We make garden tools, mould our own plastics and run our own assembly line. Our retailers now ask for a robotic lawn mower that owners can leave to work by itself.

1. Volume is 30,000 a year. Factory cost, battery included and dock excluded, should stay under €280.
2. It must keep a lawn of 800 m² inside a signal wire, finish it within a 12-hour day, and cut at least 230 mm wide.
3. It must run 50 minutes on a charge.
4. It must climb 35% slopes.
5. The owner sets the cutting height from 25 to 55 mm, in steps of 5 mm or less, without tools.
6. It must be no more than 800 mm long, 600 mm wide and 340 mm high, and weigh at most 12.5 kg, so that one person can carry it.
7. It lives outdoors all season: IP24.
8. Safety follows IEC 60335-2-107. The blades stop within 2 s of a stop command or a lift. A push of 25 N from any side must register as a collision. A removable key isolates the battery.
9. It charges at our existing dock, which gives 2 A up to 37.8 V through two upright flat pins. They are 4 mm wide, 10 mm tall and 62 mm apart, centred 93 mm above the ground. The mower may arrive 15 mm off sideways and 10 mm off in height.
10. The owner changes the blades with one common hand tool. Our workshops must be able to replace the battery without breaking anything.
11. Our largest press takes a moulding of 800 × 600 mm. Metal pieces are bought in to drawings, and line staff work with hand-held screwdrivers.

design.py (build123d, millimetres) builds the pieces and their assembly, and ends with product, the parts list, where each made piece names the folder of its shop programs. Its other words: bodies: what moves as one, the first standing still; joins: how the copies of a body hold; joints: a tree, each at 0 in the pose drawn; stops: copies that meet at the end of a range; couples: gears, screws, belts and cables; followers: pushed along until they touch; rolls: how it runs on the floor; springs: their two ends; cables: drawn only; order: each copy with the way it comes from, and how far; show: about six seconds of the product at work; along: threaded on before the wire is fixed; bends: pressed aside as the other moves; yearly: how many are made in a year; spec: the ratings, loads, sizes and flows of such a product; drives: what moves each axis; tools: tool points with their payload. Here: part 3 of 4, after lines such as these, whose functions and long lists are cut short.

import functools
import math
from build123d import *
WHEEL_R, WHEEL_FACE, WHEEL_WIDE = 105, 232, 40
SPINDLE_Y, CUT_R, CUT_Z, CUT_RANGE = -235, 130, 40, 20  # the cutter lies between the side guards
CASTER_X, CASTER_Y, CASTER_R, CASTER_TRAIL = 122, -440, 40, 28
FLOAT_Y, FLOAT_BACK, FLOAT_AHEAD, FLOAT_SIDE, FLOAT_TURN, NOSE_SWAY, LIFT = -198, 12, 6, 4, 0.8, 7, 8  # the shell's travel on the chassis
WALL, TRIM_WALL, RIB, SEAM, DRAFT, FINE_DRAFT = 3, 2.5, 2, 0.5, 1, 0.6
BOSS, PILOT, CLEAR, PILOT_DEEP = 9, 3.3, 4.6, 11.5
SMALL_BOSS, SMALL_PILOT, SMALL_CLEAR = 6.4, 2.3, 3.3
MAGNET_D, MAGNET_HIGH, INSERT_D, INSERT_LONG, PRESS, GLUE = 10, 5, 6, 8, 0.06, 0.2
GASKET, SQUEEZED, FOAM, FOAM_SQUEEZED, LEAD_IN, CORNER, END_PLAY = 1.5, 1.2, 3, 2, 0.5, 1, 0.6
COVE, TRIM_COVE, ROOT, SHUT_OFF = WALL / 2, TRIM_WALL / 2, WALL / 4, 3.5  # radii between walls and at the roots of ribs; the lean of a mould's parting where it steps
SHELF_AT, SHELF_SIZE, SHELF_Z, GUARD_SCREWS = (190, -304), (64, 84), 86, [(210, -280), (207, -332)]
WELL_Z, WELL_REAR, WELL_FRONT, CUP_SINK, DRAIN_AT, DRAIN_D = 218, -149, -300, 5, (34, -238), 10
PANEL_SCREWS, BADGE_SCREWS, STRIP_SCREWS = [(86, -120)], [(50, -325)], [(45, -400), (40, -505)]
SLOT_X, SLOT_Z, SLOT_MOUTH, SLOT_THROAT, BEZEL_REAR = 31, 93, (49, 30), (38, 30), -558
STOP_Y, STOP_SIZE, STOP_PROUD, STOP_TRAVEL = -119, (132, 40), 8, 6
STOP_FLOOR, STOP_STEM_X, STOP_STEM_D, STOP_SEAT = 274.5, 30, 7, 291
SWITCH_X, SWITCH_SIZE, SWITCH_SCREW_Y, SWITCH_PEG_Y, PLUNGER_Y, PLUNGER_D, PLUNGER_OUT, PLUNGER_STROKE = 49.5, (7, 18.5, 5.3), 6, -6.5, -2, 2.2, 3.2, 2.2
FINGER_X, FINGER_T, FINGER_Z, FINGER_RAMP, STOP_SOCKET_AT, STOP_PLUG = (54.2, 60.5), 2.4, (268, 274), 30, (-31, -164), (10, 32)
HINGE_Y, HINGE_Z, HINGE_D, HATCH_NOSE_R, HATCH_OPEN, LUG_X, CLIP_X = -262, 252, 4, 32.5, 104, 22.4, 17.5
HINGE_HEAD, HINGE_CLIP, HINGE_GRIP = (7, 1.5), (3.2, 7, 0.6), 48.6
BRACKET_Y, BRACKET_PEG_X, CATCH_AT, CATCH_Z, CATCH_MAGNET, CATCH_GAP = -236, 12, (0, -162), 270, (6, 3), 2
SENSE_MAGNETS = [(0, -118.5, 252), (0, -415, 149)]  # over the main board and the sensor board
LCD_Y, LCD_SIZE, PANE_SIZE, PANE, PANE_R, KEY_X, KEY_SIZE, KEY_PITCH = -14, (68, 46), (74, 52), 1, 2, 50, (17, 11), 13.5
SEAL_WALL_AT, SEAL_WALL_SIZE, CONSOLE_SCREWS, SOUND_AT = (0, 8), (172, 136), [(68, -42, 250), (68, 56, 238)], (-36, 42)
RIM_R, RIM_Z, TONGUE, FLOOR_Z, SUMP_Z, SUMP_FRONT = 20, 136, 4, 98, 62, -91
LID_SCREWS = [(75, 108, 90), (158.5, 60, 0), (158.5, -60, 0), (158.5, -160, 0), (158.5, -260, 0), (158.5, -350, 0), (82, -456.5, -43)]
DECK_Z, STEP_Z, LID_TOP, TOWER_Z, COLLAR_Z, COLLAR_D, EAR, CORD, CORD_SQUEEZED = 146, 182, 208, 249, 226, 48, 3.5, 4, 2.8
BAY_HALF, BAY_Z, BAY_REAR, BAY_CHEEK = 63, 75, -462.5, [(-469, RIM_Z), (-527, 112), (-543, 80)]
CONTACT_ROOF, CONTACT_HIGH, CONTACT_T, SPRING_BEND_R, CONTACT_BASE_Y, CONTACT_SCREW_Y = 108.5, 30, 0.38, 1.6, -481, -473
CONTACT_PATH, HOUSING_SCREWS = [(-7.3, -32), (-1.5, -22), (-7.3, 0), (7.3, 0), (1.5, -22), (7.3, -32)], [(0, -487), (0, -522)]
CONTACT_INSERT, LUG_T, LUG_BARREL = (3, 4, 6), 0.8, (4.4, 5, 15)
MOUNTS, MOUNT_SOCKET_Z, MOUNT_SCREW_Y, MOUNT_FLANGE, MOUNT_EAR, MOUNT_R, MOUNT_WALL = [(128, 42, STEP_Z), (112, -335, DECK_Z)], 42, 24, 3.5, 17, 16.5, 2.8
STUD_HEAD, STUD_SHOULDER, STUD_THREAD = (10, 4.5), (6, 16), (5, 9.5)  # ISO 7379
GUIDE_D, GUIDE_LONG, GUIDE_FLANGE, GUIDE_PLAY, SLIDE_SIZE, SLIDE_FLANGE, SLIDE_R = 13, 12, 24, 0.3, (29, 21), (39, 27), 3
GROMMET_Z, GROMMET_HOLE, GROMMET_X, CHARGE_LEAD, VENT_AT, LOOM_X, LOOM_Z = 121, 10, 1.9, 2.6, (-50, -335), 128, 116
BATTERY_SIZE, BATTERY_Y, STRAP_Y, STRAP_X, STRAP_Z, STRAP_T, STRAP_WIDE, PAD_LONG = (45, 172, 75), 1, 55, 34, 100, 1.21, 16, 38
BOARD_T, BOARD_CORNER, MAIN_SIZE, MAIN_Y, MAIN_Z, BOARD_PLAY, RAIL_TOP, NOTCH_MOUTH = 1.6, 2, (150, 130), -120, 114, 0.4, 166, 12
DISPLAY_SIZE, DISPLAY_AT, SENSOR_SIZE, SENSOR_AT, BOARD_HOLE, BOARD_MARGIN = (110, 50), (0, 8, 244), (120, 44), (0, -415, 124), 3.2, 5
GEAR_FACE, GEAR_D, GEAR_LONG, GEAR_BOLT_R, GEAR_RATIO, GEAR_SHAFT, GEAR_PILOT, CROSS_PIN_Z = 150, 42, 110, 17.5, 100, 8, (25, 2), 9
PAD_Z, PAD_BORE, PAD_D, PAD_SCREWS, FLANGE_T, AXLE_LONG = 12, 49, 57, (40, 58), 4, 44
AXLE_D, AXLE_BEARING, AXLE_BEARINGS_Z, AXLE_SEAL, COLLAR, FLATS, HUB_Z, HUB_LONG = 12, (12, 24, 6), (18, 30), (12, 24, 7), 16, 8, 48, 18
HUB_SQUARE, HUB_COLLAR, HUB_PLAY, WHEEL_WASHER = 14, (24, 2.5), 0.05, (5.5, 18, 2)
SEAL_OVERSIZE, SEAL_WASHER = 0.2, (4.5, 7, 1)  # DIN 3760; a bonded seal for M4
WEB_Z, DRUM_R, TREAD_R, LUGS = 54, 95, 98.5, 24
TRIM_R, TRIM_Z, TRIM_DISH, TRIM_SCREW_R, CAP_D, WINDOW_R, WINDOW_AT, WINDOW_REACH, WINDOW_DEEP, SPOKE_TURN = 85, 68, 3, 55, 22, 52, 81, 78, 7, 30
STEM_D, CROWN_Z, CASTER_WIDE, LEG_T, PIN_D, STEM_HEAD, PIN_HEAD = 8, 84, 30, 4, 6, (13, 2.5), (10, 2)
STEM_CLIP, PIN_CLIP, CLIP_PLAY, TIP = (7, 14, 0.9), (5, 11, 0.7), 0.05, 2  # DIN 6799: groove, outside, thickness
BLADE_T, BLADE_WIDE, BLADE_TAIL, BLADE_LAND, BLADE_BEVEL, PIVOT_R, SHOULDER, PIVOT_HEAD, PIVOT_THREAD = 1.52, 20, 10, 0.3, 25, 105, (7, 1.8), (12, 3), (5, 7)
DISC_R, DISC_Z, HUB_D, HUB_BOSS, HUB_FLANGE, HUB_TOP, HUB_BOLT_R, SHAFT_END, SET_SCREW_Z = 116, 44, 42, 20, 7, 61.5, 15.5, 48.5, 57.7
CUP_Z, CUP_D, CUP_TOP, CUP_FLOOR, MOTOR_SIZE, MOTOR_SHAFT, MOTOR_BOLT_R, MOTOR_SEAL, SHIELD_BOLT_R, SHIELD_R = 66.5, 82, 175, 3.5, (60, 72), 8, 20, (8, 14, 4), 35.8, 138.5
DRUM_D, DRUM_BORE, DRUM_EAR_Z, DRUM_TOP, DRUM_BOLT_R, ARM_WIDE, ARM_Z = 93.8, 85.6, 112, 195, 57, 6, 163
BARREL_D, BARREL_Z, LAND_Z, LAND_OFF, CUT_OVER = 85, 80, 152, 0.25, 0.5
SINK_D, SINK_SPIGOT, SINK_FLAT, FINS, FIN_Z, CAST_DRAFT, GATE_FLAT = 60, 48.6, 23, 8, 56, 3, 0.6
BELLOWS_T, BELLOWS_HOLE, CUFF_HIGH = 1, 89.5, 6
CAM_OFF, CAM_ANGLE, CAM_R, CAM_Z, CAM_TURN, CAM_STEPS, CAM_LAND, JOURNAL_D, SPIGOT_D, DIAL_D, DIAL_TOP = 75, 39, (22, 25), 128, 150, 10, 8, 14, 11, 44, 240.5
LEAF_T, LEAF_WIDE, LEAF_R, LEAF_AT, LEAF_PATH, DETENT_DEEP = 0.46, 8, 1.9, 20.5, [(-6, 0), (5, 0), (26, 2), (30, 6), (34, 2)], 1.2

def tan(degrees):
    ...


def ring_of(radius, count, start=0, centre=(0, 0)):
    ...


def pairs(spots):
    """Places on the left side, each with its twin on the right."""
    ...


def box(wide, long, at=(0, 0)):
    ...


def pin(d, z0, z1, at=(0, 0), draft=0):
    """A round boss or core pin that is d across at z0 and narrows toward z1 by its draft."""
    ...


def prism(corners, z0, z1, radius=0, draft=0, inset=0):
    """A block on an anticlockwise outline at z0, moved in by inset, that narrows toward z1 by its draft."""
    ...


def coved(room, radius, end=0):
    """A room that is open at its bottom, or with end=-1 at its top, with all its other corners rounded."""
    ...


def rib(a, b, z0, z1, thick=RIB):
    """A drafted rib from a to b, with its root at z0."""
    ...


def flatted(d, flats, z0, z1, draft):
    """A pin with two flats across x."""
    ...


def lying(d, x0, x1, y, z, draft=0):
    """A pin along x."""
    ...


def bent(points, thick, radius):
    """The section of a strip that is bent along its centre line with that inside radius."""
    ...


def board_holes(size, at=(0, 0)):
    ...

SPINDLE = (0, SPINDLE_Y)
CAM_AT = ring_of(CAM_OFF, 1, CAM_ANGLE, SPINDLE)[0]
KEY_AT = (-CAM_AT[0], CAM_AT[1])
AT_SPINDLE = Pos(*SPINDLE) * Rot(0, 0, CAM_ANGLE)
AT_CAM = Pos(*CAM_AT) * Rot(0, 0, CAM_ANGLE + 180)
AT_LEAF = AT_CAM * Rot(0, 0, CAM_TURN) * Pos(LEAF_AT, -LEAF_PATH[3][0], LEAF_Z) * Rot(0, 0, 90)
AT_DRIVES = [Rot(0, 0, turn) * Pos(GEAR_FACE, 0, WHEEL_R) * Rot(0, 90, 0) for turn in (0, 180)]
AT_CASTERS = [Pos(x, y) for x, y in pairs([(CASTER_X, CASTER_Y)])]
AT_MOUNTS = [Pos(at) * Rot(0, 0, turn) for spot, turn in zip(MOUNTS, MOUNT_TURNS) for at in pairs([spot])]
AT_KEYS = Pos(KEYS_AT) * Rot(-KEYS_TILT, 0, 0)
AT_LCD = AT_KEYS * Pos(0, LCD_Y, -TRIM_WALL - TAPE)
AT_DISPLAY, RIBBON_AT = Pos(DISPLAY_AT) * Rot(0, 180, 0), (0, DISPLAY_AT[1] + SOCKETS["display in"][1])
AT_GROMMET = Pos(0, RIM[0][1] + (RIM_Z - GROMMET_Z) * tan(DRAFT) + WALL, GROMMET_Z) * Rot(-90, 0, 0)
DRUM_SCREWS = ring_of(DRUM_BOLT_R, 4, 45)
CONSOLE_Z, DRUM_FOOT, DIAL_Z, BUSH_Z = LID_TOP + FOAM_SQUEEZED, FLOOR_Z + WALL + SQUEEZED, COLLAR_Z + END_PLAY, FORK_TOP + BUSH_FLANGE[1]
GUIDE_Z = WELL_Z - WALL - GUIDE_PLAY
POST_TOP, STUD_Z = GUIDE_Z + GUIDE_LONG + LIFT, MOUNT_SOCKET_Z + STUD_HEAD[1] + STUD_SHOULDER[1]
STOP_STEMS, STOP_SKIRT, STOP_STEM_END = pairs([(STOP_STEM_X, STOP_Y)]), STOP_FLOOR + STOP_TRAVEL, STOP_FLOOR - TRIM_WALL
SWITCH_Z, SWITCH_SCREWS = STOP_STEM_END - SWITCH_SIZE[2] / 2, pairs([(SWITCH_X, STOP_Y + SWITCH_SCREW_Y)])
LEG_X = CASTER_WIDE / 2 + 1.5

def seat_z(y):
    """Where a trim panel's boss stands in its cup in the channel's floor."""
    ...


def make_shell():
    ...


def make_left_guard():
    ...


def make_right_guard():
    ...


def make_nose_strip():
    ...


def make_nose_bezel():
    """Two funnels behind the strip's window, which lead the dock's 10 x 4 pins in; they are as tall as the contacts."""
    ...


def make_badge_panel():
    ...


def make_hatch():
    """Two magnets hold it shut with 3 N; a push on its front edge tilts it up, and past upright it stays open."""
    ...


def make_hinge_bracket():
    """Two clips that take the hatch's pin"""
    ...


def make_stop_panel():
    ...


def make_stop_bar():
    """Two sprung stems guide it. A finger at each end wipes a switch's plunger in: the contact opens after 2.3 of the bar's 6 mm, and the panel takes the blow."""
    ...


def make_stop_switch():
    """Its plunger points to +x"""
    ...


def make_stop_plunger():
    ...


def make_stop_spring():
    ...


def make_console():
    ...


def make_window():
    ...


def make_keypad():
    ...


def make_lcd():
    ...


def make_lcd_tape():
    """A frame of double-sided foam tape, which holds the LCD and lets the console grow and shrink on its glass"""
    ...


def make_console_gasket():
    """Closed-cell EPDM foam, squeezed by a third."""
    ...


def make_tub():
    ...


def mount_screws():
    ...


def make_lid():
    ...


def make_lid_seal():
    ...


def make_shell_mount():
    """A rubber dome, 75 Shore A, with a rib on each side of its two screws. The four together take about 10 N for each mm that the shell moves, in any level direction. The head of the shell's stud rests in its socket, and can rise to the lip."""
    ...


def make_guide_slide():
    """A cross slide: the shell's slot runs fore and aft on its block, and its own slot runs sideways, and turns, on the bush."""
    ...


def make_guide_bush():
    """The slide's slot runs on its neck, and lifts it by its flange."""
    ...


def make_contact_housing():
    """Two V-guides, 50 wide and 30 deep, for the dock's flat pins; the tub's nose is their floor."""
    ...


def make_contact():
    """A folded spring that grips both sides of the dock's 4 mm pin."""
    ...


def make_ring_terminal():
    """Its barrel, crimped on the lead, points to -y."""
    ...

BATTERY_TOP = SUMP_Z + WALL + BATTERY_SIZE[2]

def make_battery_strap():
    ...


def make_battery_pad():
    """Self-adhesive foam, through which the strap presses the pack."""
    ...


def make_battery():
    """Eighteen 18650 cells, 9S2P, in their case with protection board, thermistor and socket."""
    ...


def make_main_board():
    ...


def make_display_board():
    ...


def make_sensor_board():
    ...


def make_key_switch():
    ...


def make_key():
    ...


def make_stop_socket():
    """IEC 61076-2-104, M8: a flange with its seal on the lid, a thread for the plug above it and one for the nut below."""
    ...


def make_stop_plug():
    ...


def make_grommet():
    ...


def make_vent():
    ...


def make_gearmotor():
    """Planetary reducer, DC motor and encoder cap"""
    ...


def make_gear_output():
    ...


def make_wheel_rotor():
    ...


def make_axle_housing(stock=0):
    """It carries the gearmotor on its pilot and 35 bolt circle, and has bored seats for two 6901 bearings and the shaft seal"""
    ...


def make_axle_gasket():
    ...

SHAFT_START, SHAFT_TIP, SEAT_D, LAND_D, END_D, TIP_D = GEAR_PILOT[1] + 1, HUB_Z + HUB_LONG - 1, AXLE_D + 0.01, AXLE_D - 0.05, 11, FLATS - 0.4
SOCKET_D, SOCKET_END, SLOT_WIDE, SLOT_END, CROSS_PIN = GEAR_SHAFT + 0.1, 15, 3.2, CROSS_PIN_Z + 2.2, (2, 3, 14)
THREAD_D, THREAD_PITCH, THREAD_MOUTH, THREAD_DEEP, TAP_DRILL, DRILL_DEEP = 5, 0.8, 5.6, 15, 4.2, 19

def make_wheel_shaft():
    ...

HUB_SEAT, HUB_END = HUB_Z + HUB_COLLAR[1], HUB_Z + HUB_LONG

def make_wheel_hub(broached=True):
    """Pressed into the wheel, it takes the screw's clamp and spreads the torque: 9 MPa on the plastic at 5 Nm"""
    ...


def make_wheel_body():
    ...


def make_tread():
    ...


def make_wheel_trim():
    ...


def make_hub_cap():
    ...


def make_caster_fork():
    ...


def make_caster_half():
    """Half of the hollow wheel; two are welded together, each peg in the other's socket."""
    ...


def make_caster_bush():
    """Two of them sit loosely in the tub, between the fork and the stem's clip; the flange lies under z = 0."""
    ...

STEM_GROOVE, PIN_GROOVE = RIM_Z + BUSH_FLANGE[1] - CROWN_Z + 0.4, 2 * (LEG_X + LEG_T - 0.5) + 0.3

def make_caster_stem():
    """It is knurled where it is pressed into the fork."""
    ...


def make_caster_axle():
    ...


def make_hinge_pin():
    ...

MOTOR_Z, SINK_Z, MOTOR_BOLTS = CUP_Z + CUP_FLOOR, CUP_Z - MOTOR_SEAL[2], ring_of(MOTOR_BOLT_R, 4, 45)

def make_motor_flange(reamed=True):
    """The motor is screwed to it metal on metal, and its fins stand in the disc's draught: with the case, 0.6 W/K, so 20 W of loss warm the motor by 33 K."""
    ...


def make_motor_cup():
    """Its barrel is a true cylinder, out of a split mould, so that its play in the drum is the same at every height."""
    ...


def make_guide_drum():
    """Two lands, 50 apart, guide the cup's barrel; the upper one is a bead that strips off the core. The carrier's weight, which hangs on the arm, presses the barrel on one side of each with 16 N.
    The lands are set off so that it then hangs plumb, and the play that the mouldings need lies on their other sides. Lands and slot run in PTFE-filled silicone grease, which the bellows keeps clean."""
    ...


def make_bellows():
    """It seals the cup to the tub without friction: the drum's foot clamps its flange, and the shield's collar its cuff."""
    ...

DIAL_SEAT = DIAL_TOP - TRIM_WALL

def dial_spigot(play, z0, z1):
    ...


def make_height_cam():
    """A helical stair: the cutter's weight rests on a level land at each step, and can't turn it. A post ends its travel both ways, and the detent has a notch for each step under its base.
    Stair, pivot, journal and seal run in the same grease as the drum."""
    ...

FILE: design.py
def make_height_dial():
    bottom = DIAL_Z
    with BuildPart() as dial:
        add(pin(DIAL_D - 2, bottom, DIAL_TOP, draft=DRAFT))
        add([pin(3, bottom, DIAL_TOP - 1, at, 2 * DRAFT) for at in ring_of(DIAL_D / 2 - 1.3, 24)])
        add(coved(pin(DIAL_D - 7, bottom, DIAL_SEAT, draft=DRAFT) - flatted(SPIGOT_D + 5, SPIGOT_D + 2, bottom, DIAL_SEAT, -DRAFT), TRIM_COVE), mode=Mode.SUBTRACT)
        with PolarLocations(0, 6, 30):
            add(rib((SPIGOT_D / 2, 0), (DIAL_D / 2 - 3, 0), DIAL_SEAT + 1, bottom + 1, 1.6))
        add([dial_spigot(0.15, bottom, DIAL_SEAT), pin(CLEAR, bottom, DIAL_TOP + 1)], mode=Mode.SUBTRACT)
        with Locations((0, 0, DIAL_TOP)), PolarLocations(DIAL_D / 2 - 7, CAM_STEPS + 1, -CAM_TURN, 2 * CAM_TURN, endpoint=True):
            Box(7, 1.2, 1.2, mode=Mode.SUBTRACT)
    return dial.part


def make_detent_spring():
    with BuildPart() as leaf:
        extrude(Plane.XZ * bent(LEAF_PATH, LEAF_T, LEAF_R), LEAF_WIDE / 2, both=True)
        add(pin(SMALL_CLEAR, -1, 1), mode=Mode.SUBTRACT)
    return leaf.part


def make_cutter_motor():
    (d, long), face = MOTOR_SIZE, MOTOR_Z
    bore, pilot_r = MOTOR_SHAFT / 2 + 0.05, (MOTOR_SEAL[1] - 0.05) / 2
    with BuildPart() as case:
        with BuildSketch(Plane.XZ):
            Polygon((bore, face - 2), (pilot_r, face - 2), (pilot_r, face), (d / 2, face), (d / 2, face + long - 4), (d / 2 - 4, face + long), (0, face + long), (0, face + long - 3), (bore, face + long - 3), (bore, face + long - 12), (15.5, face + long - 12), (15.5, face + 12), (bore, face + 12), align=None)
        revolve(axis=Axis.Z)
        add([pin(4, face - 1, face + 9, at) for at in MOTOR_BOLTS], mode=Mode.SUBTRACT)
    return case.part


def make_cutter_rotor():
    face, long = MOTOR_Z, MOTOR_SIZE[1]
    with BuildPart() as rotor:
        add([pin(MOTOR_SHAFT, SHAFT_END + LEAD_IN, face + long - 3.2), pin(MOTOR_SHAFT, SHAFT_END + LEAD_IN, SHAFT_END, draft=45), pin(30, face + 12.2, face + long - 12.2)])
        add([prism(box(4, 10, (MOTOR_SHAFT / 2 + 1.5, 0)), SHAFT_END - 1, HUB_TOP - 0.5), pin(4, SHAFT_END - 1, SHAFT_END + 11)], mode=Mode.SUBTRACT)
    return rotor.part


def make_blade_shield():
    top, under_side, collar, hole = CUP_Z, CUP_Z - TRIM_WALL, CUP_D / 2 + SQUEEZED, SINK_D / 2 + 0.5
    with BuildPart() as shield:
        with BuildSketch(Plane.XZ):
            Polygon((hole, under_side), (SHIELD_R - 17.5, under_side), (SHIELD_R - 3.8, under_side - 13), (SHIELD_R - 2.5, DISC_Z), (SHIELD_R, DISC_Z), (SHIELD_R - 1.5, under_side - 12), (SHIELD_R - 16.5, top),
                    (collar + 2.3, top), (collar + 2.1, top + CUFF_HIGH), (collar + 0.7, top + CUFF_HIGH), (collar + 0.06, top + CUFF_HIGH - 1), (collar, top), (hole, top), align=None)
        revolve(axis=Axis.Z)
        with PolarLocations(0, 8, 22.5):
            add(rib((hole + 1.5, 0), (SHIELD_R - 16, 0), under_side + 1, under_side - 6))
        add([pin(CLEAR, under_side - 1, top + 1, at) for at in ring_of(SHIELD_BOLT_R, 4, 45)], mode=Mode.SUBTRACT)
    return shield.part


HUB_BORE = MOTOR_SHAFT + 0.02


def make_cutter_hub():
    flange, boss, bore = DISC_Z + WALL, HUB_BOSS / 2, HUB_BORE / 2
    with BuildPart() as hub:
        with BuildSketch(Plane.XZ):
            Polygon((0, DISC_Z), (boss - LEAD_IN, DISC_Z), (boss, DISC_Z + LEAD_IN), (boss, flange), (HUB_D / 2, flange), (HUB_D / 2, flange + HUB_FLANGE), (boss, flange + HUB_FLANGE),
                    (boss, HUB_TOP - LEAD_IN), (boss - LEAD_IN, HUB_TOP), (bore + LEAD_IN, HUB_TOP), (bore, HUB_TOP - LEAD_IN), (bore, SHAFT_END), (0, SHAFT_END), align=None)
        revolve(axis=Axis.Z)
        add([pin(4.5, DISC_Z, HUB_TOP), lying(4, 0, HUB_D, 0, SET_SCREW_Z), *(pin(4, DISC_Z, HUB_TOP, at) for at in ring_of(HUB_BOLT_R, 3, 60))], mode=Mode.SUBTRACT)
    return hub.part


def make_cutter_disc():
    top, seat = DISC_Z + WALL, CUT_Z + SHOULDER[1]
    with BuildPart() as disc:
        with BuildSketch(Plane.XZ):
            Polygon((HUB_BOSS / 2 + 0.1, DISC_Z), (DISC_R, DISC_Z), (DISC_R - 0.3, top + 6), (DISC_R - 2.4, top + 6), (DISC_R - 2.7, top), (HUB_BOSS / 2 + 0.1, top), align=None)
        revolve(axis=Axis.Z)
        add(pin(HUB_D + 9, top - 1, top + 6, draft=DRAFT) - pin(HUB_D + 4, top - 2, top + 7, draft=-DRAFT))
        with PolarLocations(0, 9):
            add(rib((HUB_D / 2 + 3, 0), (DISC_R - 1.5, 0), top - 1, top + 5))
        with PolarLocations(PIVOT_R, 3):
            add([pin(2 * INSERT_D + 1, DISC_Z, end, draft=DRAFT) for end in (seat, seat + INSERT_LONG + 4)])
            add(pin(INSERT_D, seat - 1, seat + INSERT_LONG + 1.5), mode=Mode.SUBTRACT)
        add([pin(4.5, 0, top + 1, at) for at in ring_of(HUB_BOLT_R, 3, 60)], mode=Mode.SUBTRACT)
        add([pin(7, 0, top + 1, at) for at in ring_of(70, 3, 60)], mode=Mode.SUBTRACT)  # for the rod that locks it while the blades are changed
    return disc.part


BLADE_TIP, BLADE_HOLE = CUT_R - PIVOT_R, SHOULDER[0] + 0.3


def make_blade():
    bevel = (BLADE_T - BLADE_LAND) / tan(BLADE_BEVEL)
    half = BLADE_WIDE / 2
    with BuildPart() as blade:
        with BuildSketch():
            with Locations(((BLADE_TIP - BLADE_TAIL) / 2, 0)):
                RectangleRounded(BLADE_TIP + BLADE_TAIL, BLADE_WIDE, CORNER)
            Circle(BLADE_HOLE / 2, mode=Mode.SUBTRACT)
        extrude(amount=BLADE_T)
        with BuildSketch(Plane.YZ):
            Polygon((-half, 0), (half, 0), (half, BLADE_LAND), (half - bevel, BLADE_T), (bevel - half, BLADE_T), (-half, BLADE_LAND), align=None)
        extrude(amount=BLADE_TIP, both=True, mode=Mode.INTERSECT)
    return blade.part


PIVOT_SOCKET, PIVOT_PITCH = (3, 2.2), 0.8


def pivot_profile():
    """The screw before its thread is rolled."""
    (head, high), (shoulder, step), (d, long) = PIVOT_HEAD, SHOULDER, PIVOT_THREAD
    blank = (d - 0.65 * PIVOT_PITCH) / 2
    return [(0, -high), (head / 2 - 2, -high), (head / 2, -1), (head / 2, 0), (shoulder / 2, 0), (shoulder / 2, step), (blank, step), (blank, step + long), (0, step + long)]


def make_blade_screw():
    """An M5 shoulder screw; its head's face is z = 0 and its thread points up."""
    with BuildPart() as screw:
        with BuildSketch(Plane.XZ):
            Polygon(*pivot_profile(), align=None)
        revolve(axis=Axis.Z)
        add(pin(PIVOT_THREAD[0], SHOULDER[1] + PIVOT_PITCH, SHOULDER[1] + PIVOT_THREAD[1]))
        with BuildSketch(Plane.XY.offset(-PIVOT_HEAD[1])):
            RegularPolygon(PIVOT_SOCKET[0] / 2, 6, major_radius=False)
        extrude(amount=PIVOT_SOCKET[1], mode=Mode.SUBTRACT)
    return screw.part


# Standard parts


def make_tapping_screw(d, long):
    head, high = 1.9 * d, 0.83 * d
    with BuildPart() as screw:
        with BuildSketch(Plane.XZ):
            Polygon((0, -long), (0.1 * d, -long), (d / 2, 0.8 * d - long), (d / 2, 0), (head / 2, 0), (head / 2, 0.58 * high), (0.62 * d, high), (0, high), align=None)
        revolve(axis=Axis.Z)
        with Locations((0, 0, high)), PolarLocations(0, 2, 0, 180):
            Box(d, 0.22 * d, high, mode=Mode.SUBTRACT)
    return screw.part


def make_socket_screw(d, long, head, high, key, crown):
    """ISO 4762 and ISO 7380; crown is the head's diameter at its top."""
    with BuildPart() as screw:
        with BuildSketch(Plane.XZ):
            Polygon((0, -long), (d / 2 - 0.4, -long), (d / 2, 0.4 - long), (d / 2, 0), (head / 2, 0), (head / 2, max(high - (head - crown) / 2, 0.4)), (crown / 2, high), (0, high), align=None)
        revolve(axis=Axis.Z)
        with BuildSketch(Plane.XY.offset(high)):
            RegularPolygon(key / 2, 6, major_radius=False)
        extrude(amount=-0.55 * high, mode=Mode.SUBTRACT)
    return screw.part


def make_ring(bore, outside, high, z=0):
    with BuildPart() as ring:
        with BuildSketch(Plane.XY.offset(z)):
            Circle(outside / 2)
            if bore:
                Circle(bore / 2, mode=Mode.SUBTRACT)
        extrude(amount=high)
    return ring.part


def make_lip_seal(bore, outside, wide):
    r, rim = bore / 2, (outside + SEAL_OVERSIZE) / 2
    with BuildPart() as seal:
        with BuildSketch(Plane.XZ):
            Polygon((r + 0.6, 0), (rim, 0), (rim, wide), (r + 0.6, wide), (r - SEAL_OVERSIZE / 2, wide / 2 + 0.3), (r - SEAL_OVERSIZE / 2, wide / 2 - 0.3), align=None)
        revolve(axis=Axis.Z)
    return seal.part


def make_inner_ring(bore, outside, wide):
    return make_ring(bore, bore + 0.45 * (outside - bore), wide)


def make_outer_ring(bore, outside, wide):
    return make_ring(bore + 0.45 * (outside - bore) + 0.1, outside, wide)


def make_clip(groove, outside, thick):
    with BuildPart() as clip:
        with BuildSketch():
            Circle(outside / 2)
            Circle(groove / 2, mode=Mode.SUBTRACT)
            Rectangle(outside, 0.85 * groove, align=(Align.MIN, Align.CENTER), mode=Mode.SUBTRACT)
        extrude(amount=thick)
    return clip.part


def make_nut(d, flats, high):
    with BuildPart() as nut:
        with BuildSketch():
            RegularPolygon(flats / 2, 6, major_radius=False)
            Circle(d / 2, mode=Mode.SUBTRACT)
        extrude(amount=high)
    return nut.part


def make_o_ring(bore, cord):
    with BuildPart() as ring:
        Torus((bore + cord) / 2, cord / 2)
    return ring.part


def make_shell_stud():
    """ISO 7379, head down; its shoulder ends at z = 0."""
    neck = -STUD_SHOULDER[1]
    with BuildPart() as stud:
        add([pin(STUD_THREAD[0], 0, STUD_THREAD[1]), pin(STUD_SHOULDER[0], 0, neck), pin(STUD_HEAD[0], neck, neck - STUD_HEAD[1])])
        chamfer(stud.edges().sort_by(Axis.Z)[0], LEAD_IN)
        with BuildSketch(Plane.XY.offset(neck - STUD_HEAD[1])):
            RegularPolygon(1.5, 6, major_radius=False)
        extrude(amount=2.4, mode=Mode.SUBTRACT)
    return stud.part


# Where the copies go

OVER = Rot(180, 0, 0)
AT_MAIN = Pos(0, MAIN_Y - BOARD_T / 2, MAIN_Z + MAIN_SIZE[1] / 2) * Rot(0, 0, 180) * Rot(90, 0, 0)
AT_BLADES = [AT_SPINDLE * Pos(*at, CUT_Z) * Rot(0, 0, 120 * k) for k, at in enumerate(ring_of(PIVOT_R, 3))]
AT_AXLES = [place * Pos(0, CASTER_TRAIL, CASTER_R) * Rot(0, 90, 0) for place in AT_CASTERS]
AT_HINGE = Pos(-HINGE_GRIP / 2, HINGE_Y, HINGE_Z) * Rot(0, 90, 0)
AT_GASKETS = [*(place * Pos(0, 0, PAD_Z) for place in AT_DRIVES), Pos(*SPINDLE, CUP_Z - SQUEEZED)]

AT_SWITCHES = [Pos(x, y, SWITCH_Z) * Rot(0, 0 if x > 0 else 180, 0) for x, y in pairs([(SWITCH_X, STOP_Y)])]
AT_TERMINALS = [Pos(*at, CONTACT_ROOF + TRIM_WALL + CONTACT_T) for at in pairs([(SLOT_X, CONTACT_SCREW_Y)])]
AT_SENSOR, AT_STOP_SOCKET = Pos(SENSOR_AT), Pos(*STOP_SOCKET_AT, LID_TOP)
AT_STUDS = [Pos(x, y, z + STUD_Z) for x, y, z in pairs(MOUNTS)]
TRIM_SCREWS = pairs(STRIP_SCREWS + BADGE_SCREWS + PANEL_SCREWS)

if __name__ == "__main__":
    long_screw, screw, small_screw = make_tapping_screw(4.2, 16), make_tapping_screw(4.2, 13), make_tapping_screw(2.9, 9.5)
    m4_long, m4_button, m5_button = make_socket_screw(4, 50, 7, 4, 3, 6.3), make_socket_screw(4, 10, 7.6, 2.2, 2.5, 3.4), make_socket_screw(5, 16, 9.5, 2.75, 3, 4)
    motor_screw, m3_button, switch_screw = make_socket_screw(4, 16, 7.6, 2.2, 2.5, 3.4), make_socket_screw(3, 6, 5.7, 1.65, 2, 2.7), make_tapping_screw(2.9, 13)
    m3_insert, terminal, stop_switch, plunger = make_ring(*CONTACT_INSERT, -CONTACT_INSERT[2]), make_ring_terminal(), make_stop_switch(), make_stop_plunger()
    m3_washer, m5_washer, seal_washer, insert = make_ring(3.2, 9, 0.8), make_ring(*WHEEL_WASHER), make_ring(*SEAL_WASHER), make_ring(5, INSERT_D, INSERT_LONG, -INSERT_LONG)
    magnet, catch_magnet, pad = make_ring(0, MAGNET_D, MAGNET_HIGH), make_ring(0, *CATCH_MAGNET), make_battery_pad()
    gearmotor, gear_output, wheel_rotor, axle_housing, axle_gasket = make_gearmotor(), make_gear_output(), make_wheel_rotor(), make_axle_housing(), make_axle_gasket()
    axle_inner, axle_outer, axle_seal, cross_pin = make_inner_ring(*AXLE_BEARING), make_outer_ring(*AXLE_BEARING), make_lip_seal(*AXLE_SEAL), make_ring(*CROSS_PIN)
    wheel_shaft, wheel_hub, wheel_body, tread, wheel_trim, hub_cap = make_wheel_shaft(), make_wheel_hub(), make_wheel_body(), make_tread(), make_wheel_trim(), make_hub_cap()
    fork, caster_half, stem, caster_axle = make_caster_fork(), make_caster_half(), make_caster_stem(), make_caster_axle()
    bush, stem_clip, axle_clip = make_caster_bush(), make_clip(*STEM_CLIP), make_clip(*PIN_CLIP)
    blade, blade_screw, contact, strap, mount, stud, stop_spring = make_blade(), make_blade_screw(), make_contact(), make_battery_strap(), make_shell_mount(), make_shell_stud(), make_stop_spring()
    assembly = Compound(children=[
        Location() * make_tub(),  # Tub-1
        Location() * make_lid(),  # Lid-1
        Location() * make_lid_seal(),  # Lid seal-1
        *[Pos(x, y, RIM_Z + EAR) * long_screw for x, y, _ in pairs(LID_SCREWS)],  # Lid screw
        *[place * gearmotor for place in AT_DRIVES],  # Gearmotor
        *[place * wheel_rotor for place in AT_DRIVES],  # Wheel rotor
        *[place * gear_output for place in AT_DRIVES],  # Gear output
        *[place * axle_housing for place in AT_DRIVES],  # Axle housing
        *[place * Pos(0, 0, (SQUEEZED - GASKET) / 2) * axle_gasket for place in AT_GASKETS],  # Axle gasket
        *[place * Pos(*at, AXLE_LONG) * seal_washer for place in AT_DRIVES for at in ring_of(GEAR_BOLT_R, 4, 45)],  # Gearmotor washer
        *[place * Pos(*at, AXLE_LONG + SEAL_WASHER[2]) * m4_long for place in AT_DRIVES for at in ring_of(GEAR_BOLT_R, 4, 45)],  # Gearmotor screw
        *[place * Pos(*at, PAD_Z + SQUEEZED + FLANGE_T) * long_screw for place in AT_DRIVES for at in box(*PAD_SCREWS)],  # Flange screw
        *[place * Pos(0, 0, z) * axle_outer for place in AT_DRIVES for z in AXLE_BEARINGS_Z],  # Axle bearing outer
        *[place * Pos(0, 0, z) * axle_inner for place in AT_DRIVES for z in AXLE_BEARINGS_Z],  # Axle bearing inner
        *[place * Pos(0, 0, AXLE_LONG - AXLE_SEAL[2]) * axle_seal for place in AT_DRIVES],  # Axle seal
        *[place * wheel_shaft for place in AT_DRIVES],  # Wheel shaft
        *[place * Pos(-CROSS_PIN[2] / 2, 0, CROSS_PIN_Z) * Rot(0, 90, 0) * cross_pin for place in AT_DRIVES],  # Cross pin
        *[place * wheel_hub for place in AT_DRIVES],  # Wheel hub
        *[place * wheel_body for place in AT_DRIVES],  # Wheel body
        *[place * tread for place in AT_DRIVES],  # Tread
        *[place * wheel_trim for place in AT_DRIVES],  # Wheel trim
        *[place * Pos(*at, WEB_Z) * OVER * long_screw for place in AT_DRIVES for at in ring_of(TRIM_SCREW_R, 3, SPOKE_TURN)],  # Wheel trim screw
        *[place * Pos(0, 0, HUB_END) * m5_washer for place in AT_DRIVES],  # Wheel washer
        *[place * Pos(0, 0, HUB_END + WHEEL_WASHER[2]) * m5_button for place in AT_DRIVES],  # Wheel screw
        *[place * hub_cap for place in AT_DRIVES],  # Hub cap
        *[place * end * bush for place in AT_CASTERS for end in (Pos(0, 0, BUSH_Z), Pos(0, 0, RIM_Z) * OVER)],  # Caster bush
        *[place * fork for place in AT_CASTERS],  # Caster fork
        *[place * Pos(0, 0, CROWN_Z) * stem for place in AT_CASTERS],  # Caster stem
        *[place * Pos(0, 0, CROWN_Z + STEM_GROOVE) * stem_clip for place in AT_CASTERS],  # Stem clip
        *[place * Rot(0, turn, 0) * caster_half for place in AT_AXLES for turn in (0, 180)],  # Caster half
        *[place * Pos(0, 0, 0.45 - LEG_X - LEG_T) * caster_axle for place in AT_AXLES],  # Caster axle
        *[place * Pos(0, 0, 0.45 - LEG_X - LEG_T + PIN_GROOVE) * axle_clip for place in AT_AXLES],  # Axle clip
        Pos(*SPINDLE) * make_bellows(),  # Bellows-1
        AT_SPINDLE * make_guide_drum(),  # Guide drum-1
        *[AT_SPINDLE * Pos(*at, DRUM_EAR_Z + EAR) * screw for at in DRUM_SCREWS],  # Drum screw
        AT_LEAF * make_detent_spring(),  # Detent spring-1
        AT_LEAF * Pos(0, 0, LEAF_T / 2) * small_screw,  # Detent screw-1
        AT_CAM * make_height_cam(),  # Height cam-1
        AT_CAM * Pos(0, 0, COLLAR_Z - 1.3) * make_o_ring(JOURNAL_D, 2),  # Cam seal-1
        AT_CAM * make_height_dial(),  # Height dial-1
        AT_CAM * Pos(0, 0, DIAL_TOP) * screw,  # Dial screw-1
        AT_SPINDLE * make_motor_cup(),  # Motor cup-1
        AT_SPINDLE * make_cutter_motor(),  # Cutter motor-1
        AT_SPINDLE * make_cutter_rotor(),  # Cutter rotor-1
        AT_SPINDLE * make_motor_flange(),  # Motor flange-1
        AT_SPINDLE * Pos(0, 0, SINK_Z) * make_lip_seal(*MOTOR_SEAL),  # Cutter seal-1
        *[AT_SPINDLE * Pos(*at, SINK_Z) * OVER * seal_washer for at in MOTOR_BOLTS],  # Cutter motor washer
        *[AT_SPINDLE * Pos(*at, SINK_Z - SEAL_WASHER[2]) * OVER * motor_screw for at in MOTOR_BOLTS],  # Cutter motor screw
        AT_SPINDLE * make_blade_shield(),  # Blade shield-1
        *[AT_SPINDLE * Pos(*at, CUP_Z - TRIM_WALL) * OVER * screw for at in ring_of(SHIELD_BOLT_R, 4, 45)],  # Shield screw
        AT_SPINDLE * make_cutter_hub(),  # Cutter hub-1
        AT_SPINDLE * Pos(MOTOR_SHAFT / 2 - 0.5 + 6, 0, SET_SCREW_Z) * Rot(0, 90, 0) * make_ring(0, 4, 6, -6),  # Hub set screw-1
        AT_SPINDLE * Pos(0, 0, DISC_Z) * OVER * make_socket_screw(4, 12, 7.6, 2.2, 2.5, 3.4),  # Hub screw-1
        AT_SPINDLE * make_cutter_disc(),  # Cutter disc-1
        *[AT_SPINDLE * Pos(*at, DISC_Z) * OVER * m4_button for at in ring_of(HUB_BOLT_R, 3, 60)],  # Disc screw
        *[place * Pos(0, 0, SHOULDER[1]) * OVER * insert for place in AT_BLADES],  # Blade insert
        *[place * blade for place in AT_BLADES],  # Blade
        *[place * blade_screw for place in AT_BLADES],  # Blade screw
        Location() * make_contact_housing(),  # Contact housing-1
        *[Pos(*at, CONTACT_ROOF + TRIM_WALL) * screw for at in HOUSING_SCREWS],  # Housing screw
        *[Pos(x, y, BAY_Z + WALL + 0.5) * contact for x, y in pairs([(SLOT_X, CONTACT_BASE_Y)])],  # Contact
        *[place * Pos(0, 0, -CONTACT_T) * m3_insert for place in AT_TERMINALS],  # Contact insert
        *[place * terminal for place in AT_TERMINALS],  # Ring terminal
        *[place * Pos(0, 0, LUG_T) * m3_button for place in AT_TERMINALS],  # Contact screw
        Pos(0, BATTERY_Y, SUMP_Z + WALL) * make_battery(),  # Battery-1
        *[Pos(0, y, STRAP_Z) * strap for y in (-STRAP_Y, STRAP_Y)],  # Battery strap
        *[Pos(0, y, BATTERY_TOP + (FOAM_SQUEEZED - FOAM) / 2) * pad for y in (-STRAP_Y, STRAP_Y)],  # Battery pad
        *[Pos(*at, STRAP_Z + STRAP_T / 2) * screw for at in box(2 * STRAP_X, 2 * STRAP_Y)],  # Strap screw
        AT_MAIN * make_main_board(),  # Main board-1
        AT_SENSOR * make_sensor_board(),  # Sensor board-1
        AT_DISPLAY * make_display_board(),  # Display board-1
        *[place * Pos(*at, BOARD_T) * small_screw for size, place in ((SENSOR_SIZE, AT_SENSOR), (DISPLAY_SIZE, AT_DISPLAY)) for at in board_holes(size)],  # Board screw
        Pos(*KEY_AT, COLLAR_Z) * make_key_switch(),  # Isolator switch-1
        Pos(*KEY_AT, COLLAR_Z) * make_key(),  # Isolator key-1
        Pos(*KEY_AT, COLLAR_Z - WALL - 8) * make_nut(16, 24, 8),  # Isolator nut-1
        AT_STOP_SOCKET * make_stop_socket(),  # Stop socket-1
        AT_STOP_SOCKET * Pos(0, 0, -WALL - 3) * make_nut(8, 11, 3),  # Socket nut-1
        AT_STOP_SOCKET * Pos(0, 0, 4) * make_stop_plug(),  # Stop plug-1
        AT_GROMMET * make_grommet(),  # Grommet-1
        Pos(*VENT_AT, DECK_Z) * make_vent(),  # Vent-1
        Pos(*SEAL_WALL_AT, LID_TOP + (FOAM_SQUEEZED - FOAM) / 2) * make_console_gasket(),  # Console gasket-1
        Location() * make_console(),  # Console-1
        *[Pos(x, y, z - WALL) * OVER * long_screw for x, y, z in pairs(CONSOLE_SCREWS)],  # Console screw
        AT_KEYS * Pos(0, LCD_Y, -PANE) * make_window(),  # Window-1
        AT_KEYS * make_keypad(),  # Keypad-1
        AT_LCD * make_lcd_tape(),  # LCD tape-1
        AT_LCD * make_lcd(),  # LCD-1
        *[place * mount for place in AT_MOUNTS],  # Shell mount
        *[Pos(x, y, z + MOUNT_FLANGE) * screw for x, y, z in mount_screws()],  # Mount screw
        Pos(0, FLOAT_Y, GUIDE_Z) * make_guide_slide(),  # Guide slide-1
        Pos(0, FLOAT_Y, GUIDE_Z) * make_guide_bush(),  # Guide bush-1
        Pos(0, FLOAT_Y, POST_TOP) * make_ring(4.3, 20, 1.5),  # Guide washer-1
        Pos(0, FLOAT_Y, POST_TOP + 1.5) * screw,  # Guide screw-1
        Location() * make_shell(),  # Shell-1
        *[place * OVER * insert for place in AT_STUDS],  # Stud insert
        *[place * stud for place in AT_STUDS],  # Shell stud
        Location() * make_left_guard(),  # Left guard-1
        Location() * make_right_guard(),  # Right guard-1
        *[Pos(*at, SHELF_Z - WALL) * OVER * long_screw for at in pairs(GUARD_SCREWS)],  # Guard screw
        Location() * make_nose_strip(),  # Nose strip-1
        Location() * make_nose_bezel(),  # Nose bezel-1
        Location() * make_badge_panel(),  # Badge panel-1
        Location() * make_stop_panel(),  # Stop panel-1
        *[Pos(x, y, seat_z(y) - WALL) * OVER * screw for x, y in TRIM_SCREWS],  # Trim screw
        Location() * make_stop_bar(),  # Stop bar-1
        *[Pos(*at, STOP_FLOOR) * stop_spring for at in STOP_STEMS],  # Stop spring
        *[Pos(*at, STOP_STEM_END - 0.8) * m3_washer for at in STOP_STEMS],  # Stop washer
        *[Pos(*at, STOP_STEM_END - 0.8) * OVER * small_screw for at in STOP_STEMS],  # Stop screw
        *[place * stop_switch for place in AT_SWITCHES],  # Stop switch
        *[place * plunger for place in AT_SWITCHES],  # Stop plunger
        *[Pos(*at, STOP_STEM_END - SWITCH_SIZE[2]) * OVER * switch_screw for at in SWITCH_SCREWS],  # Switch screw
        Location() * make_hinge_bracket(),  # Hinge bracket-1
        Pos(0, BRACKET_Y, WELL_Z - WALL) * OVER * screw,  # Bracket screw-1
        AT_HINGE * make_hinge_pin(),  # Hinge pin-1
        AT_HINGE * Pos(0, 0, HINGE_GRIP) * make_clip(*HINGE_CLIP),  # Hinge clip-1
        Location() * make_hatch(),  # Hatch-1
        *[Pos(*at) * magnet for at in SENSE_MAGNETS],  # Sensor magnet
        *[Pos(*CATCH_AT, z) * catch_magnet for z in (CATCH_Z - CATCH_GAP - CATCH_MAGNET[1], CATCH_Z)],  # Catch magnet
    ])


def copies(name, *numbers):
    return [f"{name}-{n}" for n in numbers]


def every(name, count):
    return copies(name, *range(1, count + 1))


def share(name, count, k):
    """The k-th group of count copies."""
    return copies(name, *range((k - 1) * count + 1, k * count + 1))


def put(what, way=(0, 0, 1), travel=40):
    return {"put": [what] if isinstance(what, str) else what, "from": list(way), "travel": travel}


def group(name, first, *steps):
    return {"group": name, "steps": [{"put": [first] if isinstance(first, str) else first}, *steps]}


def way_of(place, local):
    return [round(v, 4) for v in (place * Pos(local)).position - place.position]


def thread(male, d, pitch, start, end):
    return {"male": male, "d": d, "pitch": pitch, "from": list(start), "to": list(end)}


def made(name, material, finish, **more):
    return {name: {"folder": name.lower().replace(" ", "_"), "material": material, "finish": finish, **more}}


UP, DOWN = (0, 0, 1), (0, 0, -1)
SIDES = [(1, "left", 1), (2, "right", -1)]
TEAL, GREY, SILVER, BLACK, CHARCOAL, RED = "#0f9488 plastic", "#b4b3b8 plastic", "#c9cacf paint", "#1c1d21 plastic", "#2b2d31 plastic", "#dc2838 plastic"
GEARMOTOR = "DC motor 32 V 25 W with Hall encoder and 42 mm planetary gearbox 100:1, 2.5 Nm, with cross-drilled shaft"
CUTTER_MOTOR = "brushless motor 60 mm, 32 V 110 W, 3500 rpm, with Hall sensors, thermistor and two 608 bearings"
STOP_SWITCH = "sealed snap-action switch IP67, 12 V 0.1 A, normally closed, with leads; its plunger takes a sliding cam, trips at 0.8 mm and goes 2.2"
STOP_SOCKET = "M8 panel socket, 3 poles, 30 V 3 A, IP67 with its panel seal, nut and leads"
ISOLATOR = "isolator key switch M16, 48 V 10 A, IP65 with its panel seal, with detents"
BOUGHT = {
    "TAPPING 4.2x16": ["Lid screw", "Flange screw", "Wheel trim screw", "Console screw", "Guard screw"],
    "TAPPING 4.2x13": ["Drum screw", "Dial screw", "Shield screw", "Housing screw", "Strap screw", "Mount screw", "Guide screw", "Trim screw", "Bracket screw"],
    "TAPPING 2.9x9.5": ["Detent screw", "Board screw", "Stop screw"], "TAPPING 2.9x13": ["Switch screw"], "INSERT M3x6": ["Contact insert"],
    "DIN6799 7": ["Stem clip"], "DIN6799 5": ["Axle clip"], "DIN6799 3.2": ["Hinge clip"], "INSERT M5x8": ["Blade insert", "Stud insert"],
    "MAGNET 10x5": ["Sensor magnet"], "MAGNET 6x3": ["Catch magnet"], "ORING 14x2": ["Cam seal"], "ISO4035 M16x1": ["Isolator nut"],
}
# Stainless machine screws, which come with a patch of thread lock
LOCKED = {"Gearmotor screw": "ISO4762 M4x50", "Cutter motor screw": "ISO7380 M4x16", "Disc screw": "ISO7380 M4x10", "Hub screw": "ISO7380 M4x12", "Wheel screw": "ISO7380 M5x16", "Hub set screw": "ISO4026 M4x6",
          "Contact screw": "ISO7380 M3x6"}
STAINLESS = {"material": "stainless steel 304", "finish": "stainless steel"}
PIECES = {
    **made("Shell", "ASA", TEAL), **made("Badge panel", "ASA", TEAL), **made("Hatch", "ASA", TEAL), **made("Stop panel", "ASA", TEAL),
    **made("Nose strip", "ASA", GREY), **made("Nose bezel", "ASA", GREY), **made("Left guard", "ASA", SILVER), **made("Right guard", "ASA", SILVER),
    **made("Stop bar", "ASA", RED), **made("Stop spring", "stainless steel 304", "stainless steel"), **made("Hinge bracket", "acetal (POM)", BLACK),
    **made("Hinge pin", "cold-heading steel C10C", "zinc steel"), **made("Guide bush", "acetal (POM)", BLACK), **made("Guide slide", "acetal (POM)", BLACK), **made("Caster bush", "acetal (POM)", BLACK),
    **made("Console", "PC-ABS", BLACK), **made("Window", "PC", "clear"), **made("Console gasket", "foam", "black rubber"), **made("LCD tape", "foam", "black rubber"),
    **made("Tub", "PP-GF30", CHARCOAL), **made("Lid", "PP-GF30", BLACK), **made("Shell mount", "rubber EPDM", "black rubber"),
    **made("Contact housing", "PA6-GF30", BLACK), **made("Contact", "stainless spring steel 301", "stainless steel", flexible=True),
    **made("Battery strap", "galvanised steel DX51D", "zinc steel"), **made("Battery pad", "foam", "black rubber"),
    **made("Main board", "FR4", "green plastic"), **made("Display board", "FR4", "green plastic"), **made("Sensor board", "FR4", "green plastic"),
    **made("Axle housing", "PA6-GF30", BLACK), **made("Axle gasket", "rubber EPDM", "black rubber"),
    **made("Wheel shaft", "stainless steel 303", "stainless steel", threads=[thread(False, THREAD_D, THREAD_PITCH, (0, 0, SHAFT_TIP), (0, 0, SHAFT_TIP - THREAD_DEEP))]),
    **made("Wheel hub", "aluminium A380", "aluminium"), **made("Motor flange", "aluminium A380", "aluminium"),
    **made("Wheel body", "PP-GF30", BLACK), **made("Tread", "TPE", "#232427 plastic"), **made("Wheel trim", "ASA", "#a6a9ae plastic"), **made("Hub cap", "ASA", "#a6a9ae plastic"),
    **made("Caster fork", "PA6-GF30", BLACK), **made("Caster half", "PA6", BLACK), **made("Caster stem", "bolt steel 23MnB4", "zinc steel"), **made("Caster axle", "cold-heading steel C10C", "zinc steel"),
    **made("Motor cup", "PP-GF30", CHARCOAL), **made("Guide drum", "acetal (POM)", "#d8d8d0 plastic"), **made("Bellows", "rubber EPDM", "black rubber"),
    **made("Height cam", "acetal (POM)", "#d8d8d0 plastic"), **made("Height dial", "ASA", RED), **made("Detent spring", "stainless spring steel 301", "stainless steel", flexible=True),
    **made("Blade shield", "PP", BLACK), **made("Cutter hub", "aluminium 6061-T6", "aluminium"), **made("Cutter disc", "PA6-GF30", CHARCOAL), **made("Blade", "stainless steel 420", "stainless steel"),
    **made("Blade screw", "bolt steel 23MnB4", "zinc steel", threads=[thread(True, PIVOT_THREAD[0], PIVOT_PITCH, (0, 0, SHOULDER[1] + PIVOT_PITCH), (0, 0, SHOULDER[1] + PIVOT_THREAD[1]))]),
    **{name: {"bought": size} for size, names in BOUGHT.items() for name in names},
    **{name: {"bought": f"{size} with locking patch", **STAINLESS} for name, size in LOCKED.items()},
    "Gearmotor": {"bought": GEARMOTOR, "material": "steel", "finish": "zinc steel", "grams": 470, "threads": [thread(False, 4, 0.7, (*at, 0), (*at, -9)) for at in ring_of(GEAR_BOLT_R, 4, 45)]},
    "Wheel rotor": {"bought": GEARMOTOR, "material": "steel", "finish": "copper", "grams": 130},
    "Gear output": {"bought": GEARMOTOR, "material": "steel", "finish": "steel", "grams": 40},
    "Cutter motor": {"bought": CUTTER_MOTOR, "material": "steel", "finish": "aluminium", "grams": 640, "threads": [thread(False, 4, 0.7, (*at, MOTOR_Z), (*at, MOTOR_Z + 9)) for at in MOTOR_BOLTS]},
    "Cutter rotor": {"bought": CUTTER_MOTOR, "material": "steel", "finish": "steel", "grams": 260, "threads": [thread(False, 4, 0.7, (0, 0, SHAFT_END), (0, 0, SHAFT_END + 11))]},
    "Axle seal": {"bought": "shaft lip seal 12x24x7 NBR", "material": "rubber NBR", "finish": "black rubber", "grams": 7},
    "Cutter seal": {"bought": "shaft lip seal 8x14x4 NBR", "material": "rubber NBR", "finish": "black rubber", "grams": 1},
    "Lid seal": {"bought": "closed-cell silicone foam cord 4 mm, joined to a ring", "material": "foam", "finish": "white rubber", "grams": 10},
    "Battery": {"bought": "lithium-ion battery pack 32.4 V 3 Ah, 9S2P 18650, with protection board and thermistor", "material": "ABS", "finish": "#1f4f9a plastic", "grams": 1100},
    "Isolator switch": {"bought": ISOLATOR, "material": "PA6", "finish": "black plastic", "grams": 25, "threads": [thread(True, 16, 1, (0, 0, 0), (0, 0, -14))]},
    "Isolator key": {"bought": ISOLATOR, "material": "ABS", "finish": RED, "grams": 6},
    "Stop switch": {"bought": STOP_SWITCH, "material": "PBT-GF30", "finish": "black plastic", "grams": 2},
    "Stop plunger": {"bought": STOP_SWITCH, "material": "acetal (POM)", "finish": "white plastic", "grams": 0.1},
    "Stop socket": {"bought": STOP_SOCKET, "material": "brass C360", "finish": "nickel", "grams": 9, "threads": [thread(True, 8, 1, (0, 0, 10), (0, 0, 3)), thread(True, 8, 0.5, (0, 0, 0), (0, 0, -11))]},
    "Socket nut": {"bought": "panel nut M8 x 0.5, 11 across flats", "material": "brass C360", "finish": "nickel", "grams": 1.5, "threads": [thread(False, 8, 0.5, (0, 0, 0), (0, 0, 3))]},
    "Stop plug": {"bought": "M8 cable plug, 3 poles, 30 V 3 A, IP67", "material": "TPU", "finish": "black plastic", "grams": 6, "threads": [thread(False, 8, 1, (0, 0, 0), (0, 0, 6))]},
    "Ring terminal": {"bought": "crimp ring terminal M3 for 0.75 mm2, tinned, with a sealing sleeve", "material": "copper", "finish": "tin", "grams": 0.8},
    "Keypad": {"bought": "self-adhesive membrane keypad, six keys", "material": "PET", "finish": "#24262c plastic", "grams": 8},
    "LCD": {"bought": "graphic LCD module 128 x 64, I2C, 3.3 V 0.1 W", "material": "glass", "finish": "#93a08c plastic", "grams": 35},
    "Grommet": {"bought": "two-hole sealing grommet for a 10 mm hole and leads of 2.6 mm", "material": "rubber EPDM", "finish": "black rubber", "grams": 1},
    "Vent": {"bought": "push-in vent plug for an 8 mm hole, silicone with a PTFE membrane", "material": "silicone", "finish": "grey rubber", "grams": 1},
    **{f"Axle bearing {ring}": {"bought": "sealed ball bearing 6901-2RS, 12 x 24 x 6", "material": "steel", "finish": "steel", "grams": grams} for ring, grams in (("outer", 7), ("inner", 4))},
    **{name: {"bought": "bonded sealing washer 4.5 x 7 x 1, stainless with NBR lip", **STAINLESS, "grams": 0.2} for name in ("Gearmotor washer", "Cutter motor washer")},
    "Cross pin": {"bought": "coiled spring pin ISO 8748, 3 x 14", "material": "spring steel", "finish": "blackened steel", "grams": 0.4},
    "Wheel washer": {"bought": "wide washer ISO 7094, 5.5 x 18 x 2 A2", **STAINLESS, "grams": 3.6},
    "Stop washer": {"bought": "wide washer ISO 7093, 3.2 x 9 x 0.8 A2", **STAINLESS, "grams": 0.4},
    "Guide washer": {"bought": "wide washer 4.3 x 20 x 1.5 A2", **STAINLESS, "grams": 4},
    "Shell stud": {"bought": "shoulder screw ISO 7379, 6 x 16, M5, with locking patch", **STAINLESS, "grams": 7, "threads": [thread(True, STUD_THREAD[0], 0.8, (0, 0, 0), (0, 0, STUD_THREAD[1]))]},
}

BODIES = {
    "chassis": ["Tub-1"],
    "shell": ["Shell-1", "Left guard-1", "Right guard-1", "Nose strip-1", "Nose bezel-1", "Badge panel-1", "Stop panel-1", "Hinge bracket-1", "Bracket screw-1", "Hinge pin-1", "Hinge clip-1", "Catch magnet-1",
              *every("Stud insert", 4), *every("Shell stud", 4), *every("Guard screw", 4), *every("Trim screw", len(TRIM_SCREWS)), *every("Stop spring", 2), *every("Stop switch", 2), *every("Switch screw", 2), *every("Sensor magnet", 2)],
    "guide": ["Guide bush-1"],
    "slide": ["Guide slide-1"],
    "hatch": ["Hatch-1", "Catch magnet-2"],
    "stop bar": ["Stop bar-1", *every("Stop washer", 2), *every("Stop screw", 2)],
    "key": ["Isolator key-1"],
    "dial": ["Height cam-1", "Height dial-1", "Dial screw-1"],
    "carrier": ["Motor cup-1", "Cutter motor-1", "Motor flange-1", "Axle gasket-3", "Cutter seal-1", "Blade shield-1", *every("Cutter motor washer", 4), *every("Cutter motor screw", 4), *every("Shield screw", 4)],
    "disc": ["Cutter rotor-1", "Cutter hub-1", "Hub set screw-1", "Hub screw-1", "Cutter disc-1", *every("Disc screw", 3), *every("Blade insert", 3), *every("Blade screw", 3)],
    **{f"blade {k}": [f"Blade-{k}"] for k in (1, 2, 3)},
}
JOINS = [
    ["Nose bezel-1", "Nose strip-1", "weld"], ["Hinge pin-1", "Hinge bracket-1", "snap"], ["Catch magnet-1", "Shell-1", "glue"], ["Catch magnet-2", "Hatch-1", "glue"],
    *([name, "Shell-1", "glue"] for name in every("Sensor magnet", 2)),
    *([name, host, "press"] for host, names in (("Shell-1", every("Stud insert", 4)), ("Cutter disc-1", every("Blade insert", 3)), ("Contact housing-1", every("Contact insert", 2))) for name in names),  # the knurled inserts are melted in
    *([f"Blade screw-{k}", f"Blade insert-{k}", "glue"] for k in (1, 2, 3)),  # a thread lock that a key can undo
    *([name, "Console-1", "glue"] for name in ("Window-1", "Keypad-1", "LCD tape-1")), ["LCD-1", "LCD tape-1", "glue"], *([f"Battery pad-{k}", f"Battery strap-{k}", "glue"] for k in (1, 2)),
    ["Cutter seal-1", "Motor flange-1", "press"], ["Vent-1", "Lid-1", "snap"], ["Grommet-1", "Tub-1", "snap"],
]

JOINTS = [
    {"name": "dial", "type": "hinge", "on": "chassis", "moves": "dial", "at": [*CAM_AT, CAM_Z], "axis": DOWN, "range": [-CAM_TURN, CAM_TURN], "holds_by": ["Detent spring-1", "Height cam-1"]},
    {"name": "cutting height", "type": "slide", "on": "chassis", "moves": "carrier", "at": [*SPINDLE, DRUM_EAR_Z], "axis": UP, "range": [-CUT_RANGE, CUT_RANGE + CUT_OVER]},
    {"name": "cutter", "type": "hinge", "on": "carrier", "moves": "disc", "at": [*SPINDLE, CUP_Z], "axis": UP},
    *({"name": f"blade {k + 1}", "type": "hinge", "on": "disc", "moves": f"blade {k + 1}", "at": list(place.position), "axis": UP} for k, place in enumerate(AT_BLADES)),
    {"name": "lift", "type": "slide", "on": "chassis", "moves": "guide", "at": [0, FLOAT_Y, GUIDE_Z + GUIDE_LONG / 2], "axis": UP, "range": [0, LIFT]},  # lifted at one end, the shell also tilts
    # The console's flanks and the ribs beside the front magnet end the shell's turn, before an arch can reach a wheel.
    {"name": "sway", "type": "turn-slide", "on": "guide", "moves": "slide", "at": [0, FLOAT_Y, WELL_Z - WALL / 2], "axis": [1, 0, 0], "about": UP, "range": {"slide": [-FLOAT_SIDE, FLOAT_SIDE], "turn": [-FLOAT_TURN, FLOAT_TURN]}},
    {"name": "float", "type": "slide", "on": "slide", "moves": "shell", "at": [0, FLOAT_Y, WELL_Z - WALL / 2], "axis": [0, 1, 0], "range": [-FLOAT_AHEAD, FLOAT_BACK]},
    {"name": "hatch", "type": "hinge", "on": "shell", "moves": "hatch", "at": [0, HINGE_Y, HINGE_Z], "axis": [1, 0, 0], "range": [0, HATCH_OPEN], "holds_by": "hand"},  # magnets keep it shut
    {"name": "stop bar", "type": "slide", "on": "shell", "moves": "stop bar", "at": [0, STOP_Y, STOP_FLOOR], "axis": DOWN, "range": [0, STOP_TRAVEL]},  # pressed at one end, it rocks on the far stem
    {"name": "isolator", "type": "hinge", "on": "chassis", "moves": "key", "at": [*KEY_AT, COLLAR_Z], "axis": UP, "range": [0, 90], "holds_by": ["Isolator switch-1", "Isolator key-1"]},
]
COUPLES, DRIVES, DRIVE_STEPS, CASTER_STEPS, WHEEL_STEPS = [], [], [], [], []
for k, side, sign in SIDES:
    one, out, inward = lambda name: f"{name}-{k}", (sign, 0, 0), (-sign, 0, 0)
    axle_rings, bushes = list(zip(share("Axle bearing outer", 2, k), share("Axle bearing inner", 2, k))), share("Caster bush", 2, k)
    stem_at = [sign * CASTER_X, CASTER_Y, BUSH_Z]
    BODIES |= {
        f"{side} wheel": [*map(one, ("Gear output", "Wheel shaft", "Cross pin", "Wheel hub", "Wheel body", "Tread", "Wheel trim", "Wheel washer", "Wheel screw", "Hub cap")), *share("Axle bearing inner", 2, k), *share("Wheel trim screw", 3, k)],
        f"{side} rotor": [one("Wheel rotor")],
        f"{side} fork": [*map(one, ("Caster fork", "Caster stem", "Stem clip", "Caster axle", "Axle clip"))],
        f"{side} caster": share("Caster half", 2, k),
        f"{side} plunger": [one("Stop plunger")],
    }
    JOINS += [[one("Tread"), one("Wheel body"), "overmould"], [one("Hub cap"), one("Wheel trim"), "snap"], [one("Cross pin"), one("Gear output"), "press"], [one("Wheel hub"), one("Wheel body"), "press"],
              [one("Axle seal"), one("Axle housing"), "press"], [one("Caster stem"), one("Caster fork"), "press"], [*share("Caster half", 2, k), "weld"]]
    JOINS += [join for outer, inner in axle_rings for join in ([outer, one("Axle housing"), "press"], [inner, one("Wheel shaft"), "press"])]
    JOINTS += [
        {"name": f"{side} wheel", "type": "hinge", "on": "chassis", "moves": f"{side} wheel", "at": [sign * (GEAR_FACE + AXLE_BEARINGS_Z[1]), 0, WHEEL_R], "axis": [1, 0, 0]},
        {"name": f"{side} rotor", "type": "hinge", "on": "chassis", "moves": f"{side} rotor", "at": [sign * (GEAR_FACE - 70), 0, WHEEL_R], "axis": [1, 0, 0]},
        {"name": f"{side} swivel", "type": "hinge", "on": "chassis", "moves": f"{side} fork", "at": stem_at, "axis": UP},
        {"name": f"{side} caster", "type": "hinge", "on": f"{side} fork", "moves": f"{side} caster", "at": [stem_at[0], CASTER_Y + CASTER_TRAIL, CASTER_R], "axis": [1, 0, 0]},
        {"name": f"{side} stop switch", "type": "slide", "on": "shell", "moves": f"{side} plunger", "at": [sign * SWITCH_X, STOP_Y + PLUNGER_Y, SWITCH_Z], "axis": inward, "range": [0, PLUNGER_STROKE]},
    ]
    COUPLES += [{"follows": f"{side} rotor", "drive": f"{side} wheel", "ratio": GEAR_RATIO, "between": [one("Wheel rotor"), one("Gear output")], "unit": True}]
    DRIVES += [{"joint": f"{side} wheel", "by": [one("Gearmotor"), one("Wheel rotor")], "rated": 2.5, "peak": 5, "speed": 246}]
    # Sleeves press the first bearing onto the shaft by its inner ring and into the housing by its outer ring, and the second by both rings with the shaft backed up. The gearmotor slips in last.
    DRIVE_STEPS += [
        group(f"{side} motor", [*map(one, ("Gearmotor", "Wheel rotor", "Gear output"))], put(one("Cross pin"), UP, 30)),
        group(f"{side} shaft", one("Wheel shaft"), put(list(axle_rings[0]), out, 50)),
        group(f"{side} drive", one("Axle housing"), put(f"@{side} shaft", inward, 70), put(list(axle_rings[1]), out, 40), put(one("Axle seal"), out, 32),
              put(f"@{side} motor", inward, 20), put(share("Gearmotor washer", 4, k), out, 10), put(share("Gearmotor screw", 4, k), out, 55), put(one("Axle gasket"), inward, 130)),
        put(f"@{side} drive", out, 135), put(share("Flange screw", 4, k), out, 20),
    ]
    halves = share("Caster half", 2, k)
    CASTER_STEPS += [
        group(f"{side} caster wheel", halves[0], put(halves[1], (-1, 0, 0), 10)),
        group(f"{side} caster", one("Caster fork"), put(one("Caster stem"), DOWN, 60), put(f"@{side} caster wheel", DOWN, 55), put(one("Caster axle"), (-1, 0, 0), 50), put(one("Axle clip"), UP, 10), put(bushes[0], UP, 45)),
        put(f"@{side} caster", DOWN, 45), put(bushes[1], UP, 20), {"put": [one("Stem clip")], "path": [[-5.5, 0, 0], [0, 0, 15]]},
    ]
    WHEEL_STEPS += [
        group(f"{side} wheel", one("Wheel body"), {"put": [one("Tread")], "in_place": "poured"}, put(one("Wheel hub"), inward, 30), put(one("Wheel trim"), out, 30), put(share("Wheel trim screw", 3, k), inward, 30)),  # the tread is injected round the body
        put(f"@{side} wheel", out, 30), put(one("Wheel washer"), out, 20), put(one("Wheel screw"), out, 35), put(one("Hub cap"), out, 15),
    ]
KEYS_UP = way_of(AT_KEYS, UP)
ORDER = [
    {"put": ["Tub-1"]}, *CASTER_STEPS,
    {"put": ["Bellows-1"], "in_place": "threaded"},  # it is folded through the hole in the floor
    put("Guide drum-1"), put(every("Drum screw", 4), UP, 100), put("Detent spring-1"), put("Detent screw-1"), put("Height cam-1"),  # drum and cam are greased as they go in
    group("flange", "Motor flange-1", put("Cutter seal-1", DOWN, 12), put("Axle gasket-3", UP, 10)),
